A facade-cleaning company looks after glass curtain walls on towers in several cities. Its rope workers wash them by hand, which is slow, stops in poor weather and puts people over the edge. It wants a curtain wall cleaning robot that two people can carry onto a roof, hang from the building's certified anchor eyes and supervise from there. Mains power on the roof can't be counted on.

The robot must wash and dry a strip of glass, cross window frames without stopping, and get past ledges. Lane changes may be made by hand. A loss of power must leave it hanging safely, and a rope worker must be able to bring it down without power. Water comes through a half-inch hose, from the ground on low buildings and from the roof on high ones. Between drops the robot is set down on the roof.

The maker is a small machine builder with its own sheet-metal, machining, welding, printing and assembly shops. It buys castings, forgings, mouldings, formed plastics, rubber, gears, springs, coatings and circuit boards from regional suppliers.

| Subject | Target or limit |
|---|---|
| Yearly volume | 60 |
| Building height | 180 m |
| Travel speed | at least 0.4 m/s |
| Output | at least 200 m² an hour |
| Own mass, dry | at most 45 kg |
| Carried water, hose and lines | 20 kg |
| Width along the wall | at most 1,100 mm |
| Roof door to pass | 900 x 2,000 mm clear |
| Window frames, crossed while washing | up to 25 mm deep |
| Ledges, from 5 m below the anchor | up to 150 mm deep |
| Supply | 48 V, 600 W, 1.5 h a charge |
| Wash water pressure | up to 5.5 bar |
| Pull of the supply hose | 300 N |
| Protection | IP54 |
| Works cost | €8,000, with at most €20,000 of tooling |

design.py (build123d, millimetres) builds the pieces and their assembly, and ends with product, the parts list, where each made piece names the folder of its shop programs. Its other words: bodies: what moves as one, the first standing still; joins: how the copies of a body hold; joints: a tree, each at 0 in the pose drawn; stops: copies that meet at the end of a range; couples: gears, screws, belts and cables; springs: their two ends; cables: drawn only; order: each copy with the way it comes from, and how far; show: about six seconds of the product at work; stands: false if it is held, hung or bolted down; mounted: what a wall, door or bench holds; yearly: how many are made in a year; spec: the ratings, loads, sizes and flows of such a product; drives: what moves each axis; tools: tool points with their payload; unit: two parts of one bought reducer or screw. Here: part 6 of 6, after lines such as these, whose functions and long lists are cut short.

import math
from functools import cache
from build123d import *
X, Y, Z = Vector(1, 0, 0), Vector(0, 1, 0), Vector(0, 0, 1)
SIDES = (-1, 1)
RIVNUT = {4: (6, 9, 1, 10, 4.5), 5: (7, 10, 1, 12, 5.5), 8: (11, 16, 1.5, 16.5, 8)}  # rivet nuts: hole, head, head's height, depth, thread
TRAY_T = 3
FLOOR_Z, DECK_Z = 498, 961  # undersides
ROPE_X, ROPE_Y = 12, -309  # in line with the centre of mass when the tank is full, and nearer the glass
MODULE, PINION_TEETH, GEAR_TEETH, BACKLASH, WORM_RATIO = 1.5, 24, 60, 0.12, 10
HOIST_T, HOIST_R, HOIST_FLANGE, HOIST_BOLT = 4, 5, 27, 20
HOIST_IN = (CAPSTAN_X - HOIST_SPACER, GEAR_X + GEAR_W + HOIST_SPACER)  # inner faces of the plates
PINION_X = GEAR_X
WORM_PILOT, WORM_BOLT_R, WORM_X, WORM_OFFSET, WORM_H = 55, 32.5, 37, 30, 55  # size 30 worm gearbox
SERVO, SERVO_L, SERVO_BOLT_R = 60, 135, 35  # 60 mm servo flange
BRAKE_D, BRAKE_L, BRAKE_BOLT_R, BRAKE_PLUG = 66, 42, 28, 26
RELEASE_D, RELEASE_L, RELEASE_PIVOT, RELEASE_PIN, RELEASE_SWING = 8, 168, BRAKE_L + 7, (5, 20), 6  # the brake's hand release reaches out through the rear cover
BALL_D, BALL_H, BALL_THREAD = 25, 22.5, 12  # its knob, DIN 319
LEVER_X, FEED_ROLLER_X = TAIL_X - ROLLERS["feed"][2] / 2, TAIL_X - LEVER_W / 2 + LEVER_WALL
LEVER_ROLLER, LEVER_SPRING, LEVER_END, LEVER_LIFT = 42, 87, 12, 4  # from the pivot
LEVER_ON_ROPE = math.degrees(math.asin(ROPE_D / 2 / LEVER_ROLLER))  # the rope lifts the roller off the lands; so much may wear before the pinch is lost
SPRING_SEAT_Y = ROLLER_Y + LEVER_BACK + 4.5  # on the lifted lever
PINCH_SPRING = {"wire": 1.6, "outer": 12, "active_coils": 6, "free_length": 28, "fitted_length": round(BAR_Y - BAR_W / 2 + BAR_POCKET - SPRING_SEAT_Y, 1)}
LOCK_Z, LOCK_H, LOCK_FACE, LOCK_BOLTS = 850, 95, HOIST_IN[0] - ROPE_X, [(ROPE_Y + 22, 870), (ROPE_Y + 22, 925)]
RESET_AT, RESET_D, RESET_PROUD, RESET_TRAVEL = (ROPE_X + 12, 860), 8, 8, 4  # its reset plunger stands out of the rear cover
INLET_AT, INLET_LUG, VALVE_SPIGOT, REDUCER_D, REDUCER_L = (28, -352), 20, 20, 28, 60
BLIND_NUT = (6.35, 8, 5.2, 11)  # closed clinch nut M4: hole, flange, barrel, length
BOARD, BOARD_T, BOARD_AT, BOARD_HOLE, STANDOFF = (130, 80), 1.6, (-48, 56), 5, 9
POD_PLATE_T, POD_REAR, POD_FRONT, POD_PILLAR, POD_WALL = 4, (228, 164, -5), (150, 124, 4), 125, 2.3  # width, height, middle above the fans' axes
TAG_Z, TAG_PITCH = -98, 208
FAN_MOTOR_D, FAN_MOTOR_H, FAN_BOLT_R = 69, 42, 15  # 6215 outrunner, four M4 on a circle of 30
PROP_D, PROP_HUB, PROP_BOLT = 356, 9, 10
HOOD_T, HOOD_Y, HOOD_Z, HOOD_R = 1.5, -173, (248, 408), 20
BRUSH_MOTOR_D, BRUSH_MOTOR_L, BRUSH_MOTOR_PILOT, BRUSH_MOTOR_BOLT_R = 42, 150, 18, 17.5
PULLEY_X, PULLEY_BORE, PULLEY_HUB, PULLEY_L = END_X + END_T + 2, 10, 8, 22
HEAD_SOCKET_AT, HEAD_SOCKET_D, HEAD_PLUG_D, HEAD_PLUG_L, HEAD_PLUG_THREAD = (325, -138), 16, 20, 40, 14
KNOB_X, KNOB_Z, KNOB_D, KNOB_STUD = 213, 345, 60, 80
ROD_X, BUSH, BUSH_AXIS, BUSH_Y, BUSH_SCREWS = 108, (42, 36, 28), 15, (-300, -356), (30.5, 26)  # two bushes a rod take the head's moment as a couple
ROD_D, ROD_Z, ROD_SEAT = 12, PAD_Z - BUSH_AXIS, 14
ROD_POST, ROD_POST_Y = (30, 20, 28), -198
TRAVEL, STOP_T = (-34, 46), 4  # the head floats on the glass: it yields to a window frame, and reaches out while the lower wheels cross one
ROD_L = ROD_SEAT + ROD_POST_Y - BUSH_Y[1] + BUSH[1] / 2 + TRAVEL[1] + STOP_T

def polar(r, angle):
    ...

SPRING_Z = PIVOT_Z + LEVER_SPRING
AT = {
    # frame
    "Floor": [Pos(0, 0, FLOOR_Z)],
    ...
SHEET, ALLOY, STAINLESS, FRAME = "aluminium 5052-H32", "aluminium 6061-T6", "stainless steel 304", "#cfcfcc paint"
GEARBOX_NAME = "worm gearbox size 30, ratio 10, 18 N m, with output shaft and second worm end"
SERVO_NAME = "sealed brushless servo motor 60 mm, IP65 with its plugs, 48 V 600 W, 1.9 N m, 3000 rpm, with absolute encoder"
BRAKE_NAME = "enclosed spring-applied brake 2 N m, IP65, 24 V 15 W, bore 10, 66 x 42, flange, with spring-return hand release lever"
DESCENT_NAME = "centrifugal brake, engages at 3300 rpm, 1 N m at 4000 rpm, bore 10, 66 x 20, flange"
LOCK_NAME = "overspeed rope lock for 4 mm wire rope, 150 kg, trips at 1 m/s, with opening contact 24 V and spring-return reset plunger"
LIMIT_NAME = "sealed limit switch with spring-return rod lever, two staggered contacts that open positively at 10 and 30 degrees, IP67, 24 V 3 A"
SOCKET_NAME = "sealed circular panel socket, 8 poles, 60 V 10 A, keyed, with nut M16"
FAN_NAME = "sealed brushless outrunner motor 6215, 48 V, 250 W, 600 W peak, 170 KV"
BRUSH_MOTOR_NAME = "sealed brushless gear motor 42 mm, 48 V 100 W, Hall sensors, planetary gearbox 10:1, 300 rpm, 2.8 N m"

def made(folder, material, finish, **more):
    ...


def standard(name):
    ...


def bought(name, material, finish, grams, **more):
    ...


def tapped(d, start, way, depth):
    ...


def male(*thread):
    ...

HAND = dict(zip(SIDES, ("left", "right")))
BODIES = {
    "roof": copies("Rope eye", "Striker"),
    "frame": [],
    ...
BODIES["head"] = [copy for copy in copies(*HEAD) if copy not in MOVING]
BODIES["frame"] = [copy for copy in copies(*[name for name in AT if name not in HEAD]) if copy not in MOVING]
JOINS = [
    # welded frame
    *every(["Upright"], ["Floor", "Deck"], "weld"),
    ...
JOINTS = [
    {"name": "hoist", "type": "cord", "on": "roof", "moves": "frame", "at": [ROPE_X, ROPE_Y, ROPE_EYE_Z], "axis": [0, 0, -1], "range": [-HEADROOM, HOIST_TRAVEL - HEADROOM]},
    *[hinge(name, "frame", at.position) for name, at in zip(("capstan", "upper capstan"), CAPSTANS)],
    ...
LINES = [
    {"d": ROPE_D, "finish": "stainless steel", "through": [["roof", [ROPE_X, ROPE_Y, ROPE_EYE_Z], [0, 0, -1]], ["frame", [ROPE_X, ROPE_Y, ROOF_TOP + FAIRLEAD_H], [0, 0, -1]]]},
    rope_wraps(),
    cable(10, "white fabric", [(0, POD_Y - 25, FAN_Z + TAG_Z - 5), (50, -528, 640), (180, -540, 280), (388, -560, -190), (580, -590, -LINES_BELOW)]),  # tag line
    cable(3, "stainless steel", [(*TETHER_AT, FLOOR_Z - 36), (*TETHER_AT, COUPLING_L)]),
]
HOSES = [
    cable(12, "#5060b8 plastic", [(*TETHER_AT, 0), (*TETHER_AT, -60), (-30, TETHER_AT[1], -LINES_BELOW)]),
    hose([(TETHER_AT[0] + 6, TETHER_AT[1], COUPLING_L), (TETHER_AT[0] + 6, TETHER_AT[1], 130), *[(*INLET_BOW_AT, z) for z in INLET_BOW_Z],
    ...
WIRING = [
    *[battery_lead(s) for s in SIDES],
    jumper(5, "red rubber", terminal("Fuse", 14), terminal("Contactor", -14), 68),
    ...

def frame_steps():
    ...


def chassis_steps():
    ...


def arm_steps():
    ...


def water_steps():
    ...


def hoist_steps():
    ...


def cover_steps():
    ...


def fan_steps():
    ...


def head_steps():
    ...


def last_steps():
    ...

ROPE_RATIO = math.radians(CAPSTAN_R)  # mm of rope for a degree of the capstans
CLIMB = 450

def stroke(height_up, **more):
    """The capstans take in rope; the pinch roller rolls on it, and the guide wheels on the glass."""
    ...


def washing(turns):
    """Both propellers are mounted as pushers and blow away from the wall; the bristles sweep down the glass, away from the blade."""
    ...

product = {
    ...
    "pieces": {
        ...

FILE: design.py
        "Wheel bearing": bought("polyurethane wheel 72 x 24 with sealed ball bearings, bore 8", "stainless steel 304", "stainless steel", 14),
        "Wheel hub": bought("polyurethane wheel 72 x 24 with sealed ball bearings, bore 8", "PA6 with steel races", "#58b4ec plastic", 45),
        "Wheel tyre": bought("polyurethane wheel 72 x 24 with sealed ball bearings, bore 8", "polyurethane", "grey rubber", 30),
        "Wheel bolt": standard("ISO7380 M8x70"),
        "Wheel washer": standard("ISO7089 M8"),
        "Wheel nut": standard("ISO7040 M8"),
        "Rope eye": bought("thimble and swaged ferrule for 4 mm wire rope", "stainless steel 304", "stainless steel", 30),
        "Striker": bought("clamp-on limit switch striker disc 100 for 4 mm wire rope", "PA6", "yellow plastic", 45),
        "Lock plate": made("lock_plate", SHEET, "aluminium"),
        "Drive plate": made("drive_plate", SHEET, "aluminium"),
        "Hoist nut": standard("CLINCH M6"),
        "Hoist screw": standard("ISO4762 M6x14"),
        "Worm gearbox": bought(GEARBOX_NAME, "aluminium A380", "silver paint", 750, threads=[tapped(6, (0, *polar(WORM_BOLT_R, 45 + 90 * k)), X, 11) for k in range(4)] + [tapped(5, Vector(WORM_X, -WORM_OFFSET, WORM_H) + Vector(polar(SERVO_BOLT_R, 45 + 90 * k)), -Z, 10) for k in range(4)] + [tapped(4, Vector(WORM_X, -WORM_OFFSET, -WORM_H) + Vector(polar(BRAKE_BOLT_R, 30 + 120 * k)), Z, 10) for k in range(3)]),
        "Worm wheel": bought(GEARBOX_NAME, "bronze on steel", "bronze", 330, threads=[tapped(5, (0, 0, PINION_X + 0.5 - HOIST_IN[1] - HOIST_T), Z, 14)]),
        "Worm": bought(GEARBOX_NAME, "hardened steel", "bright steel", 200),
        "Gearbox screw": standard("ISO7380 M6x14"),
        "Pinion key": bought("parallel key DIN6885 A 5 x 5 x 12", "steel C45", "bright steel", 2.2),
        "Pinion": made("pinion", "steel C45", "blackened steel"),
        "Pinion washer": bought("penny washer M5, 20 x 1.2", "stainless steel 304", "stainless steel", 2.8),
        "Pinion screw": standard("ISO7380 M5x12"),
        "Capstan": made("capstan", "steel C45", "nickel"),
        "Upper capstan": made("upper_capstan", "steel C45", "nickel"),
        "Capstan gear": made("capstan_gear", "steel C45", "blackened steel"),
        "Gear screw": standard("ISO7380 M5x20"),
        "Capstan bearing inner": standard("BEARING 6004"),
        "Capstan bearing outer": standard("BEARING 6004"),
        "Capstan axle": made("capstan_axle", "stainless steel 303", "stainless steel"),
        "Axle spacer": made("axle_spacer", "stainless steel 303", "stainless steel"),
        "Axle washer": bought("large washer ISO7093 M8, 24 x 2", "stainless steel 304", "stainless steel", 6.3),
        "Axle screw": standard("ISO7380 M8x16"),
        "Pinch pivot": made("pinch_pivot", "stainless steel 303", "stainless steel"),
        "Pivot screw": standard("ISO7380 M6x12"),
        "Pivot circlip": bought("shaft circlip DIN 471 10 x 1", "stainless spring steel 301", "stainless steel", 0.4, flexible=True),
        "Pinch lever": made("pinch_lever", ALLOY, "aluminium"),
        "Pinch roller": bought("stainless steel track roller 36 x 7 with sealed ball bearing, bore 6", "stainless steel 420", "stainless steel", 48),
        "Pinch roller bearing": bought("stainless steel track roller 36 x 7 with sealed ball bearing, bore 6", "stainless steel 304", "stainless steel", 5),
        "Feed roller": bought("polyurethane pressure roller 34 x 22 with sealed ball bearings, bore 6", "polyurethane on steel races", "grey plastic", 32),
        "Feed roller bearing": bought("polyurethane pressure roller 34 x 22 with sealed ball bearings, bore 6", "stainless steel 304", "stainless steel", 10),
        "Roller bolt": standard("ISO7380 M6x50"),
        "Roller nut": standard("ISO7040 M6"),
        "Spring bar": made("spring_bar", ALLOY, "aluminium"),
        "Pinch spring": made("pinch_spring", STAINLESS, "stainless steel"),
        "Bar screw": standard("ISO7380 M5x14"),
        "Rope keeper": made("rope_keeper", "PA12", "grey plastic"),
        "Gear case": made("gear_case", "PA12", "grey plastic"),
        "Capstan seal": bought("rotary shaft seal 75 x 90 x 8, type AS, nbr", "rubber NBR", "black rubber", 28),
        "Keeper screw": standard("ISO7380 M4x40"),
        "Keeper nut": standard("CLINCH M4"),
        "Rope lock": bought(LOCK_NAME, "aluminium and steel", "yellow paint", 650, threads=[tapped(6, (LOCK_FACE, y - ROPE_Y, z - LOCK_Z), X, 12) for y, z in LOCK_BOLTS]),
        "Lock reset": bought(LOCK_NAME, "stainless steel 304", "stainless steel", 25),
        "Lock screw": standard("ISO7380 M6x14"),
        "Hoist motor": bought(SERVO_NAME, "aluminium", "black paint", 470),
        "Hoist stator": bought(SERVO_NAME, "copper on silicon steel", "copper", 700),
        "Hoist rotor": bought(SERVO_NAME, "steel with magnets", "bright steel", 430),
        "Hoist motor screw": standard("ISO4762 M5x16"),
        "Descent brake": bought(DESCENT_NAME, "steel", "zinc steel", 270),
        "Descent brake rotor": bought(DESCENT_NAME, "steel with linings", "bright steel", 190),
        "Brake": bought(BRAKE_NAME, "steel in an aluminium housing", "black paint", 700),
        "Brake disc": bought(BRAKE_NAME, "steel hub, aluminium disc with linings", "black plastic", 53),
        "Brake release lever": bought(BRAKE_NAME, "stainless steel 304", "stainless steel", 73, threads=[male(RELEASE_D, (0, 0, RELEASE_L), -Z, BALL_THREAD)]),
        "Release knob": bought("ball knob DIN 319, 25, M8", "bakelite", "red plastic", 15, threads=[tapped(RELEASE_D, (0, 0, 0), Z, BALL_THREAD)]),
        "Brake screw": standard("ISO4762 M4x70"),
        "Fairlead": made("fairlead", "acetal (POM)", "white plastic"),
        "Fairlead screw": standard("ISO7380 M4x12"),
        "Tank": made("tank", "HDPE", "white plastic"),
        "Tank seal": bought("top-hat tank grommet, hole 14, stem 10", "rubber EPDM", "black rubber", 1),
        "Tank fitting": bought("push-in fitting with barbed stem 10, hose 8", "acetal", "grey plastic", 4),
        "Vent elbow": bought("push-in elbow with barbed stem 10, hose 8", "acetal", "grey plastic", 6),
        "Float switch": bought("side-entry float switch 24 V, barbed stem 10", "PP", "black plastic", 15),
        "Tank pad": bought("self-adhesive EPDM foam strip 25 x 6, 130 long", "foam", "black foam", 3),
        "Tank strap": made("tank_strap", SHEET, "aluminium"),
        "Tank bolt": standard("ISO7380 M5x12"),
        "Tank nut": standard("ISO7040 M5"),
        "Pump": bought("diaphragm pump 24 V 60 W, 4 L/min, with pressure switch at 5.5 bar and slide-clip ports", "PP and steel", "black plastic", 600),
        "Pump fitting": bought("plug-in port fitting 10 with O-ring, hose 8", "acetal", "grey plastic", 3),
        "Pump elbow": bought("plug-in port elbow 10 with O-ring, hose 8", "acetal", "grey plastic", 5),
        "Inlet valve": bought("water solenoid valve 24 V 5 W, 10 bar, closed at rest, inlet M10 x 1, hose 8", "PA6", "light grey plastic", 90, threads=[tapped(10, (0, 0, -VALVE_SPIGOT), Z, 10)]),
        "Pressure reducer": bought("in-line water pressure reducer, 25 bar to 2 bar, with flow regulator 4 L/min, M10 x 1, hose 8", "brass", "nickel", 150, threads=[male(10, (0, 0, 0), -Z, 8)]),
        "Twin valve": bought("twin water solenoid valve 24 V 2 x 5 W, 10 bar, one inlet, two outlets, hose 8", "PA6", "light grey plastic", 160),
        "Floor screw": standard("ISO7380 M4x10"),
        "Tether eye": bought("eye bolt M6, 75 kg, stainless A2", "stainless steel 304", "stainless steel", 45, threads=[male(6, (0, 0, 0), -Z, 13)]),
        "Tether nut": standard("ISO7040 M6"),
        "Hose coupling": bought("quick hose coupling 1/2 inch, 25 bar, with strain relief and washable strainer, 100 mesh", "stainless steel in an acetal sleeve", "white plastic", 120),
        "Camera": bought("sealed camera 12 to 24 V 1 W on a swivel foot", "aluminium", "dark grey paint", 60),
        "Camera screw": standard("ISO7380 M4x10"),
        "Bulkhead": made("bulkhead", SHEET, "aluminium"),
        "Bulkhead foot nut": standard("CLINCH M5"),
        "Bulkhead screw": standard("ISO7380 M5x10"),
        "Pod nut": standard("CLINCH M5"),
        "Shell nut": standard("CLINCH M4"),
        "Bulkhead grommet": bought("rubber grommet 12 x 8, 3 mm panel", "rubber", "black rubber", 1, flexible=True),
        "Front shell": made("front_shell", "ASA", "#1e9be6 plastic"),
        "Shell screw": standard("ISO7380 M4x10"),
        "LED module": bought("self-adhesive LED module, green, 24 V 2 W", "PC", "#14f0a0 plastic", 6),
        "Lamp lens": made("lamp_lens", "resin", "#14f0a0 plastic"),
        "Lamp screw": standard("ISO7380 M4x20"),
        "Rear cover": made("rear_cover", SHEET, "#1e9be6 paint"),
        "Cover screw": standard("ISO7380 M4x8"),
        "Stop button": bought("sealed mushroom stop button for a 22.3 hole, latching, two opening contacts, 24 V 6 A", "PA6", "yellow plastic", 14, threads=[male(22, (0, 0, -0.5), -Z, 12.5)]),
        "Stop button head": bought("sealed mushroom stop button for a 22.3 hole, latching, two opening contacts, 24 V 6 A", "PA6", "red plastic", 14),
        "Stop button nut": bought("sealed mushroom stop button for a 22.3 hole, latching, two opening contacts, 24 V 6 A", "PA6", "grey plastic", 4, threads=[tapped(22, (0, 0, -TRAY_T), -Z, 6)]),
        "Stop button contacts": bought("sealed mushroom stop button for a 22.3 hole, latching, two opening contacts, 24 V 6 A", "PA6", "grey plastic", 28),
        "Top beam": made("top_beam", ALLOY, FRAME),
        "Top beam plug": bought("tube end plug 25 x 25", "polyethylene", "white plastic", 3.7),
        "Top beam washer": bought("penny washer M5, 20 x 1.2", "stainless steel 304", "stainless steel", 2.8),
        "Top beam bolt": standard("ISO7380 M5x60"),
        "Top beam nut": standard("ISO7040 M5"),
        "Pipe post": made("pipe_post", ALLOY, "aluminium"),
        "Post washer": bought("penny washer M5, 20 x 1.2", "stainless steel 304", "stainless steel", 2.8),
        "Lance post screw": standard("ISO7380 M5x12"),
        "Top post screw": standard("ISO7380 M5x35"),
        "Pipe set screw": standard("ISO4026 M5x6"),
        "Lance": made("lance", ALLOY, "aluminium"),
        "Top pipe": made("top_pipe", ALLOY, "aluminium"),
        "Pipe cross": bought("push-fit cross 12-12-8-8", "acetal", "white plastic", 18),
        "Pipe tee": bought("push-fit tee 12-12-8", "acetal", "white plastic", 15),
        "End nozzle": bought("push-fit elbow 12 with flat fan nozzle, 110 degrees", "acetal", "white plastic", 18),
        "Probe holder": made("probe_holder", "ASA", "white plastic"),
        "Holder insert": {"bought": "INSERT M5x6"},
        "Holder set screw": standard("ISO4026 M5x6"),
        "Probe": bought("sealed ultrasonic distance probe 3.3 to 5 V, 21 mm", "ABS", "white plastic", 14),
        "Limit switch": bought(LIMIT_NAME, "PA6-GF30", "grey plastic", 75),
        "Limit switch lever": bought(LIMIT_NAME, "stainless steel 304", "stainless steel", 35),
        "Radio": bought("sealed radio control and video link 12 to 24 V 4 W, with fail-safe stop relay and hold-to-run lowering relay, 24 V 3 A", "ASA", "white plastic", 120),
        "Aerial dome": bought("dome aerial 2.4 and 5.8 GHz", "ASA", "white plastic", 60),
        "Radio screw": standard("ISO7380 M4x10"),
        "Switch screw": standard("ISO7380 M4x10"),
        "Chassis": made("chassis", SHEET, "aluminium"),
        "Chassis nut": standard("CLINCH M4"),
        "Unit nut": bought("self-clinching blind nut M4, closed end", "stainless steel 304", "stainless steel", 1.5, threads=[tapped(4, (0, 0, -1.4), Z, BLIND_NUT[3] - 0.6)]),
        "Board standoff": bought("press-in board spacer M3 x 12, closed end", "mild steel S235", "zinc steel", 1.1, threads=[tapped(3, (0, 0, STANDOFF + TRAY_T), -Z, 5)]),
        "Control board": made("control_board", "FR4", "green plastic"),
        "Board screw": standard("ISO7380 M3x6"),
        "Hoist drive": bought("servo drive 48 V, 20 A, 40 A peak, RS-485 with watchdog, a limit input for each direction, brake relay 24 V 2 A", "aluminium and plastic", "black anodised", 280),
        "Converter": bought("DC-DC converter 48 V to 24 V, 150 W", "aluminium and plastic", "aluminium", 170),
        "Brush drive": bought("brushless motor driver 48 V 5 A, Hall inputs, RS-485", "aluminium and plastic", "blue anodised", 90),
        "Fuse": bought("double fuse holder with 58 V fuses of 40 A and 5 A", "PBT-GF30 V0", "black plastic", 45),
        "Contactor": bought("DC contactor 60 V 60 A, coil 24 V 3 W", "PBT-GF30 V0", "black plastic", 140),
        "Bus block": bought("two-pole distribution block 60 A with 58 V blade fuses of 20, 15, 15 and 5 A", "PBT-GF30 V0", "red plastic", 70),
        "Unit screw": standard("ISO7380 M4x12"),
        "Cable entry": bought("press-in cable entry plate 96 x 50, 22 sealing membranes, IP65", "TPE", "grey rubber", 32),
        "Chassis washer": bought("penny washer M5, 20 x 1.2", "stainless steel 304", "stainless steel", 2.8),
        "Chassis bolt": standard("ISO7380 M5x40"),
        "Chassis lock nut": standard("ISO7040 M5"),
        "Case gasket": made("case_gasket", "foam", "black foam"),
        "Lid spacer": bought("aluminium round spacer M4 x 2, plain, outside 8", "aluminium", "aluminium", 0.2),
        "Case lid": made("case_lid", "ASA", "#dde6f5 plastic"),
        "Lid screw": standard("ISO7380 M4x10"),
        "Battery": bought("lithium-ion battery 48 V 20 Ah, 60 A, sealed, with handle, power and charging sockets, main switch, protection board and thermistor", "cells in aluminium case", "light grey paint", 5000),
        "Battery pad": bought("self-adhesive EPDM foam strip 25 x 6, 130 long", "foam", "black foam", 3),
        "Battery strap": made("battery_strap", SHEET, "aluminium"),

        "Battery screw": bought("knurled thumb screw DIN464 M5 x 8, stainless", "stainless steel 303", "stainless steel", 15, threads=[male(5, (0, 0, 0), -Z, 8)]),
        "Pod spacer": bought("aluminium round spacer M5 x 3, plain, outside 10", "aluminium", "aluminium", 0.5),
        "Pod plate": made("pod_plate", ALLOY, "aluminium"),
        "Pod grommet": bought("rubber grommet 12 x 8, 10 mm panel", "rubber", "black rubber", 1.5, flexible=True),
        "Tag rail": bought("bow handle 208, M4", "aluminium", "light grey paint", 52, threads=[tapped(4, (s * TAG_PITCH / 2, 0, 0), Z, 10) for s in SIDES]),
        "Tag rail screw": standard("ISO10642 M4x12"),
        "Speed controller": bought("potted brushless speed controller 48 V 20 A, reversible", "aluminium and resin", "black anodised", 45),
        "Controller screw": standard("ISO7380 M3x6"),
        "Pod bolt": standard("ISO4762 M5x55"),
        "Pod pillar": bought("hexagon spacer M4 x 125, male and female", "aluminium", "aluminium", 18, threads=[male(4, (0, 0, 0), -Z, POD_PLATE_T), tapped(4, (0, 0, POD_PILLAR), -Z, 10)]),
        "Pod": made("pod", "ASA", "white plastic"),
        "Pod vent": bought("rubber push-in vent plug with membrane, hole 6", "rubber EPDM", "dark grey rubber", 0.2),
        "Pod screw": standard("ISO7380 M4x10"),
        "Fan beam": made("fan_beam", ALLOY, "aluminium"),
        "Beam grommet": bought("soft rubber grommet 12 x 8, for 2 mm tube wall", "rubber", "black rubber", 1, flexible=True),
        "Fan beam plug": bought("tube end plug for round tube 30", "polyethylene", "white plastic", 3, flexible=True),
        "Beam boot": bought("rubber bellows for tube 30", "rubber EPDM", "dark grey rubber", 22),
        "Beam clamp": made("beam_clamp", ALLOY, "aluminium"),
        "Clamp bolt": standard("ISO4762 M5x50"),
        "Clamp nut": standard("ISO7040 M5"),
        "Cage hub": made("cage_hub", STAINLESS, "stainless steel"),
        "Cage nose": made("cage_nose", STAINLESS, "stainless steel"),
        "Rear rib": made("rear_rib", STAINLESS, "stainless steel"),
        "Front rib": made("front_rib", STAINLESS, "stainless steel"),
        "Inner ring": made("inner_ring", STAINLESS, "stainless steel"),
        "Middle ring": made("middle_ring", STAINLESS, "stainless steel"),
        "Outer ring": made("outer_ring", STAINLESS, "stainless steel"),
        "Side ring": made("side_ring", STAINLESS, "stainless steel"),
        "Cage rim": made("cage_rim", STAINLESS, "stainless steel"),
        "Cage tab": made("cage_tab", STAINLESS, "stainless steel"),
        "Cage screw": standard("ISO7380 M4x10"),
        "Cage nut": standard("ISO10511 M4"),
        "Fan motor": bought(FAN_NAME, "aluminium 7075", "aluminium", 70, threads=[tapped(4, (*polar(FAN_BOLT_R, 45 + 90 * k), 0), Z, 7) for k in range(4)]),
        "Fan stator": bought(FAN_NAME, "copper on silicon steel", "copper", 160),
        "Fan bell": bought(FAN_NAME, "aluminium and steel", "aluminium", 110, threads=[tapped(3, (s * PROP_BOLT, 0, FAN_MOTOR_H), -Z, 7.5) for s in SIDES]),
        "Fan motor screw": standard("ISO7380 M4x8"),
        "Left propeller": bought("propeller 14 x 8.5 inch, right-hand", "carbon-filled nylon", "light grey plastic", 28),
        "Right propeller": bought("propeller 14 x 8.5 inch, left-hand", "carbon-filled nylon", "light grey plastic", 28),
        "Propeller screw": standard("ISO4762 M3x16"),
        "Bush block": bought("housed linear ball bush 12, stainless, wiper seals at both ends, block 42 x 36 x 28, 410 N", "aluminium", "dark grey anodised", 102),
        "Bush screw": standard("ISO4762 M4x30"),
        "Carrier": made("carrier", ALLOY, FRAME),
        "Carrier plug": bought("tube end plug 90 x 60", "polyethylene", "white plastic", 25),
        "Knob sleeve": made("knob_sleeve", ALLOY, FRAME),
        "Down probe": bought("sealed ultrasonic distance probe 3.3 to 5 V, 21 mm", "ABS", "white plastic", 14),
        "Carrier grommet": bought("rubber grommet 12 x 8, 2 mm panel", "rubber", "black rubber", 1, flexible=True),
        "Post foot": made("post_foot", SHEET, FRAME),
        "Rod post": made("rod_post", ALLOY, FRAME),
        "Guide rod": bought("hardened and ground linear shaft 12 h6 x 240, stainless, M6 in both ends", "stainless steel 420", "stainless steel", 202, threads=[tapped(6, (0, 0, 0), Z, 15), tapped(6, (0, 0, ROD_L), -Z, 15)]),
        "Rod screw": standard("ISO7380 M6x16"),
        "Rod washer": bought("large washer ISO7093 M6, 18 x 1.6", "stainless steel 304", "stainless steel", 2.8),
        "Stop ring": bought("rubber buffer ring for shaft 12, 22 x 4", "rubber NBR", "black rubber", 1.3),
        "Stop sleeve": bought("rubber buffer sleeve for shaft 12, 15 x 50", "rubber NBR", "black rubber", 3.9),
        "Head spring": made("head_spring", STAINLESS, "stainless steel"),
        "Handwheel": bought("spoked handwheel 60 with stainless stud M8 x 80 and locking patch", "PA6 and steel", "black plastic", 60, threads=[male(8, (0, 0, 0), -Z, KNOB_STUD)]),
        "Hood": made("hood", SHEET, FRAME),
        "Hood tab nut": standard("CLINCH M4"),
        "Blade nut": standard("CLINCH M4"),
        "End cover nut": standard("CLINCH M4"),
        "Hood rivet nut": bought("blind rivet nut M8, flat head, sheet 0.5-3", "stainless steel 304", "stainless steel", 6.7, threads=[tapped(8, (0, 0, -RIVNUT[8][3]), Z, RIVNUT[8][4])]),
        "Hanger stud": made("hanger_stud", "stainless steel 303", "stainless steel"),
        "Hanger screw": standard("ISO7380 M5x10"),
        "Head socket": bought(SOCKET_NAME, "PA6", "black plastic", 12, threads=[male(HEAD_SOCKET_D, (0, 0, 0), -Z, 10), male(HEAD_PLUG_THREAD, (0, 0, 3), Z, 9)]),
        "Head socket nut": bought(SOCKET_NAME, "PA6", "black plastic", 1, threads=[tapped(HEAD_SOCKET_D, (0, 0, -HOOD_T), -Z, 3)]),
        "Head plug": bought("sealed circular cable plug, 8 poles, 60 V 10 A, keyed, with screw ring", "PA6", "black plastic", 20, threads=[tapped(HEAD_PLUG_THREAD, (0, 0, 3), Z, 10)]),
        "Spray bar": made("spray_bar", ALLOY, "aluminium"),
        "Spray bar plug": standard("ISO4026 M8x8"),
        "Fan nozzle": bought("flat fan nozzle M5 with turnable tip, 120 degrees, 0.4 L/min at 3 bar", "stainless steel 304", "stainless steel", 3, threads=[male(5, (0, 0, 0), -Z, 4)]),
        "Feed fitting": bought("push-in fitting M5, hose 8", "stainless steel 304", "stainless steel", 9, threads=[male(5, (0, 0, 0), -Z, 4)]),
        "Spray bar screw": standard("ISO7380 M8x16"),
        "End plate": made("end_plate", ALLOY, "black anodised"),
        "End plate screw": standard("ISO7380 M4x10"),
        "Skid": made("skid", "acetal (POM)", "black plastic"),
        "Skid screw": standard("ISO7380 M4x12"),
        "Bearing housing": made("bearing_housing", ALLOY, "aluminium"),
        "Housing screw": standard("ISO7380 M4x12"),
        "Lip seal": bought("rotary shaft seal 20 x 30 x 7, type AS, nbr", "rubber NBR", "black rubber", 5),
        "Brush bearing inner": standard("BEARING 6202"),
        "Brush bearing outer": standard("BEARING 6202"),
        "Bore circlip": bought("bore circlip DIN 472 35 x 1.5", "stainless spring steel 301", "stainless steel", 3.3, flexible=True),
        "Shaft circlip": bought("shaft circlip DIN 471 15 x 1", "stainless spring steel 301", "stainless steel", 0.7, flexible=True),
        "Roller brush": bought("roller brush 140 x 920, soft nylon bristles on an aluminium core, bores 20", "nylon bristles on aluminium", "black plastic", 1450),
        "Stub shaft": made("stub_shaft", "stainless steel 303", "stainless steel"),
        "Core bolt": standard("ISO7380 M5x50"),
        "Core nut": standard("ISO7040 M5"),
        "Brush motor": bought(BRUSH_MOTOR_NAME, "steel and aluminium", "black paint", 900, threads=[tapped(4, (*polar(BRUSH_MOTOR_BOLT_R, 45 + 90 * k), 0), -Z, 8) for k in range(4)]),
        "Brush motor shaft": bought(BRUSH_MOTOR_NAME, "stainless steel 304", "stainless steel", 45),
        "Brush motor screw": standard("ISO7380 M4x12"),
        "Pulley": bought("timing pulley HTD 5M, 20 teeth, 9 mm belt, bore 10", "aluminium 6061", "aluminium", 32, threads=[tapped(4, (PULLEY_BORE / 2, 0, PULLEY_HUB / 2), X, 6.5)]),
        "Pulley set screw": standard("ISO4026 M4x6"),
        "Belt": bought("timing belt HTD 5M, 9 wide, endless, 300 long, 60 teeth", "rubber", "black rubber", 9, flexible=True),
        "Belt cover": made("belt_cover", "ASA", "black plastic"),
        "Belt cover screw": standard("ISO7380 M4x10"),
        "Hub cap": bought("hole plug 26", "polyethylene", "light grey plastic", 3, flexible=True),
        "Shaft cap": made("shaft_cap", "ASA", "black plastic"),
        "Shaft cap screw": standard("ISO7380 M4x10"),
        "Rubber blade": made("rubber_blade", "rubber EPDM", "black rubber"),
        "Blade strip": made("blade_strip", ALLOY, "aluminium"),
        "Skirt strip": made("skirt_strip", ALLOY, "aluminium"),
        "Blade screw": standard("ISO7380 M4x10"),
        "Left end cover": made("left_end_cover", "PETG", "white plastic"),
        "Right end cover": made("right_end_cover", "PETG", "white plastic"),
        "End cover screw": standard("ISO7380 M4x12"),
    },
    "bodies": BODIES,
    "joins": JOINS,
    "joints": JOINTS,
    # The pinch roller stands on the rope, which drives it; it meets the capstan's lands only when no rope is reeved
    "stops": [{"joint": "head", "at": TRAVEL[1], "between": ["Stop ring-2", "Bush block-4"]}, {"joint": "head", "at": TRAVEL[0], "between": ["Stop sleeve-2", "Bush block-3"]},
              *[{"joint": "lock reset", "at": at, "between": ["Lock reset-1", "Rope lock-1"]} for at in (0, RESET_TRAVEL)],
              {"joint": "pinch lever", "at": -LEVER_ON_ROPE, "between": ["Pinch roller-1", "Capstan-1"]}, {"joint": "pinch lever", "at": LEVER_LIFT - LEVER_ON_ROPE, "between": ["Pinch lever-1", "Spring bar-1"]}],
    "couples": [{"follows": "hoist", "drive": "capstan", "ratio": ROPE_RATIO, "drum": "Capstan-1"},
                {"follows": "pinion", "drive": "capstan", "ratio": -GEAR_TEETH / PINION_TEETH, "between": ["Pinion-1", "Capstan gear-1"]},
                {"follows": "upper capstan", "drive": "pinion", "ratio": -PINION_TEETH / GEAR_TEETH, "between": ["Capstan gear-2", "Pinion-1"]},
                {"follows": "hoist rotor", "drive": "pinion", "ratio": WORM_RATIO, "between": ["Worm-1", "Worm wheel-1"], "unit": True},
                {"follows": "brush motor", "drive": "brush", "between": ["Pulley-2", "Pulley-1"], "belt": "Belt-1"}],
    "springs": [*[{"copy": f"Head spring-{k}", "from": ["frame", [s * ROD_X, BUSH_Y[0] + BUSH[1] / 2, ROD_Z]], "to": ["head", [s * ROD_X, ROD_POST_Y, ROD_Z]]} for k, s in enumerate(SIDES, 1)],
                {"copy": "Pinch spring-1", "from": ["pinch lever", [LEVER_X, SPRING_SEAT_Y, SPRING_Z]], "to": ["frame", [LEVER_X, SPRING_SEAT_Y + PINCH_SPRING["fitted_length"], SPRING_Z]]}],
    # Hoist: the motor gives 37 N m at the capstans and the gearbox bears 31 at this speed; the load asks 27.4 and the seals 0.8.
    # On a wet rope, with a friction of 0.07, eight half wraps and a pinch of 185 N hold 3300 N, and 1400 N in worn grooves; robot and payload weigh 690 N.
    # Without power the robot sinks while the release knob is held down, at 0.65 m/s on the centrifugal brake, which cools for ten minutes after each 50 m.
    # Fans: they wash at 5000 rpm, which keeps the robot within 600 W; the top speed serves for seconds only, backward, to cross a ledge.
    "drives": [{"joint": "capstan", "by": ["Hoist motor-1", "Hoist rotor-1"], "rated": 31, "peak": 45, "speed": 720, "brake": True},
               *[{"joint": f"{HAND[s]} fan", "by": [f"Fan motor-{k}", f"Fan bell-{k}"], "rated": 0.37, "peak": 0.85, "speed": 43200} for k, s in enumerate(SIDES, 1)],
               {"joint": "brush", "by": ["Brush motor-1", "Brush motor shaft-1"], "rated": 2.7, "peak": 5, "speed": 1800}],
    # Payload: water 6 kg, and 50 m each of filled hose, tag line and rope tail, 14 kg. A longer tail hangs on the capstans' slack side and takes no torque.
    "tools": [{"on": "Tank-1", "at": [ROPE_X, ROPE_Y, FLOOR_Z], "payload_kg": 20}],
    # Battery 48 V, 60 A, with the main switch, on two cores of 6 mm2: plus through 40 A to the contactor and through 5 A to the converter; minus to the bus block, and from there to the converter.
    # Switched 48 V, from the bus block on two cores each: hoist drive (fuse 20 A, 2.5 mm2; leads "hoist" and "encoder"), brush drive (fuse 5 A; lead "brush" with the Hall sensors, plugged at the hood),
    #   two speed controllers (fuses 15 A, 1.5 mm2; leads "left fan" and "right fan"; their throttles come from the board on the lead "fan signals"; then three phases of 1.5 mm2 inside the beam).
    # 24 V, 6 A from the converter to the control board: radio and camera; behind the stop button, each on a switch of its own, pump (2.5 A), inlet valve, twin valve and lamp.
    # 3.3 V, 0.5 A from the board's first regulator: microcontroller with its crystal, inertial sensor, RS-485 to both drives, two probes toward the glass and one downward, float switch.
    # 5 V, 0.5 A from its second: the buffer that drives the gates of all seven switches.
    # Safety chain, all contacts in series: stop button, the radio's stop relay, the limit switch's second contact, contactor coil; from there through the hoist drive's brake relay to the brake (0.6 A).
    #   Each of the first three cuts all drives and closes the brake. The brake relay opens when the drive trips, loses its 48 V or hears nothing from the board for 50 ms.
    # Limits, 24 V, wired to the hoist drive's two limit inputs on the lead "ready": the limit switch's first contact blocks "up" and leaves "down" and the fans;
    #   the rope lock's contact (lead "rope lock") blocks "down" and leaves "up", which takes the load off the lock.
    #   After an overrun the radio's lowering relay bridges the second contact while its key is held; "up" stays blocked by the first.
    "cables": LINES + HOSES + WIRING,
    "order": frame_steps() + chassis_steps() + water_steps() + hoist_steps() + arm_steps() + cover_steps() + fan_steps() + head_steps() + last_steps(),
    "show": [{"move": stroke(CLIMB, **washing(-1) | {"brush": 0}), "seconds": 1.5},  # the fans run backward and lift the blade off the glass
             {"light": True, "move": washing(1), "seconds": 0.6},
             {"move": stroke(330, **washing(3)), "seconds": 1, "steady": True},
             {"move": stroke(270, head=-26, **washing(4)), "seconds": 0.5, "steady": True},  # the head yields to a window frame
             {"move": stroke(210, head=0, **washing(5)), "seconds": 0.5, "steady": True},
             {"move": stroke(150, head=41, **washing(6)), "seconds": 0.5, "steady": True},  # and stays on the glass while the lower wheels cross it
             {"move": stroke(90, head=0, **washing(7)), "seconds": 0.5, "steady": True},
             {"move": stroke(0, **washing(9)), "seconds": 0.9, "steady": True}],
    "stands": False,
    "mounted": ["Rope eye-1"],
    "spec": {"grams": 45000, "size": [1100, None, None], "volts": 48, "watts": 600, "run_hours": 1.5, "ip": 54,
             "loads": [{"joint": "capstan", "newton_metres": 29}, {"on": "Tether eye-1", "newtons": 300, "way": [0, 0, -1]}, {"in": "Spray bar-1", "bar": 5.5}],
             "flows": [{"of": "water", "bar": 5.5, "in": list((AT["Feed fitting"][0] * Pos(0, 0, 10)).position), "out": list((AT["Fan nozzle"][0] * Pos(0, 0, 8)).position), "bore": 0.6}]},
}
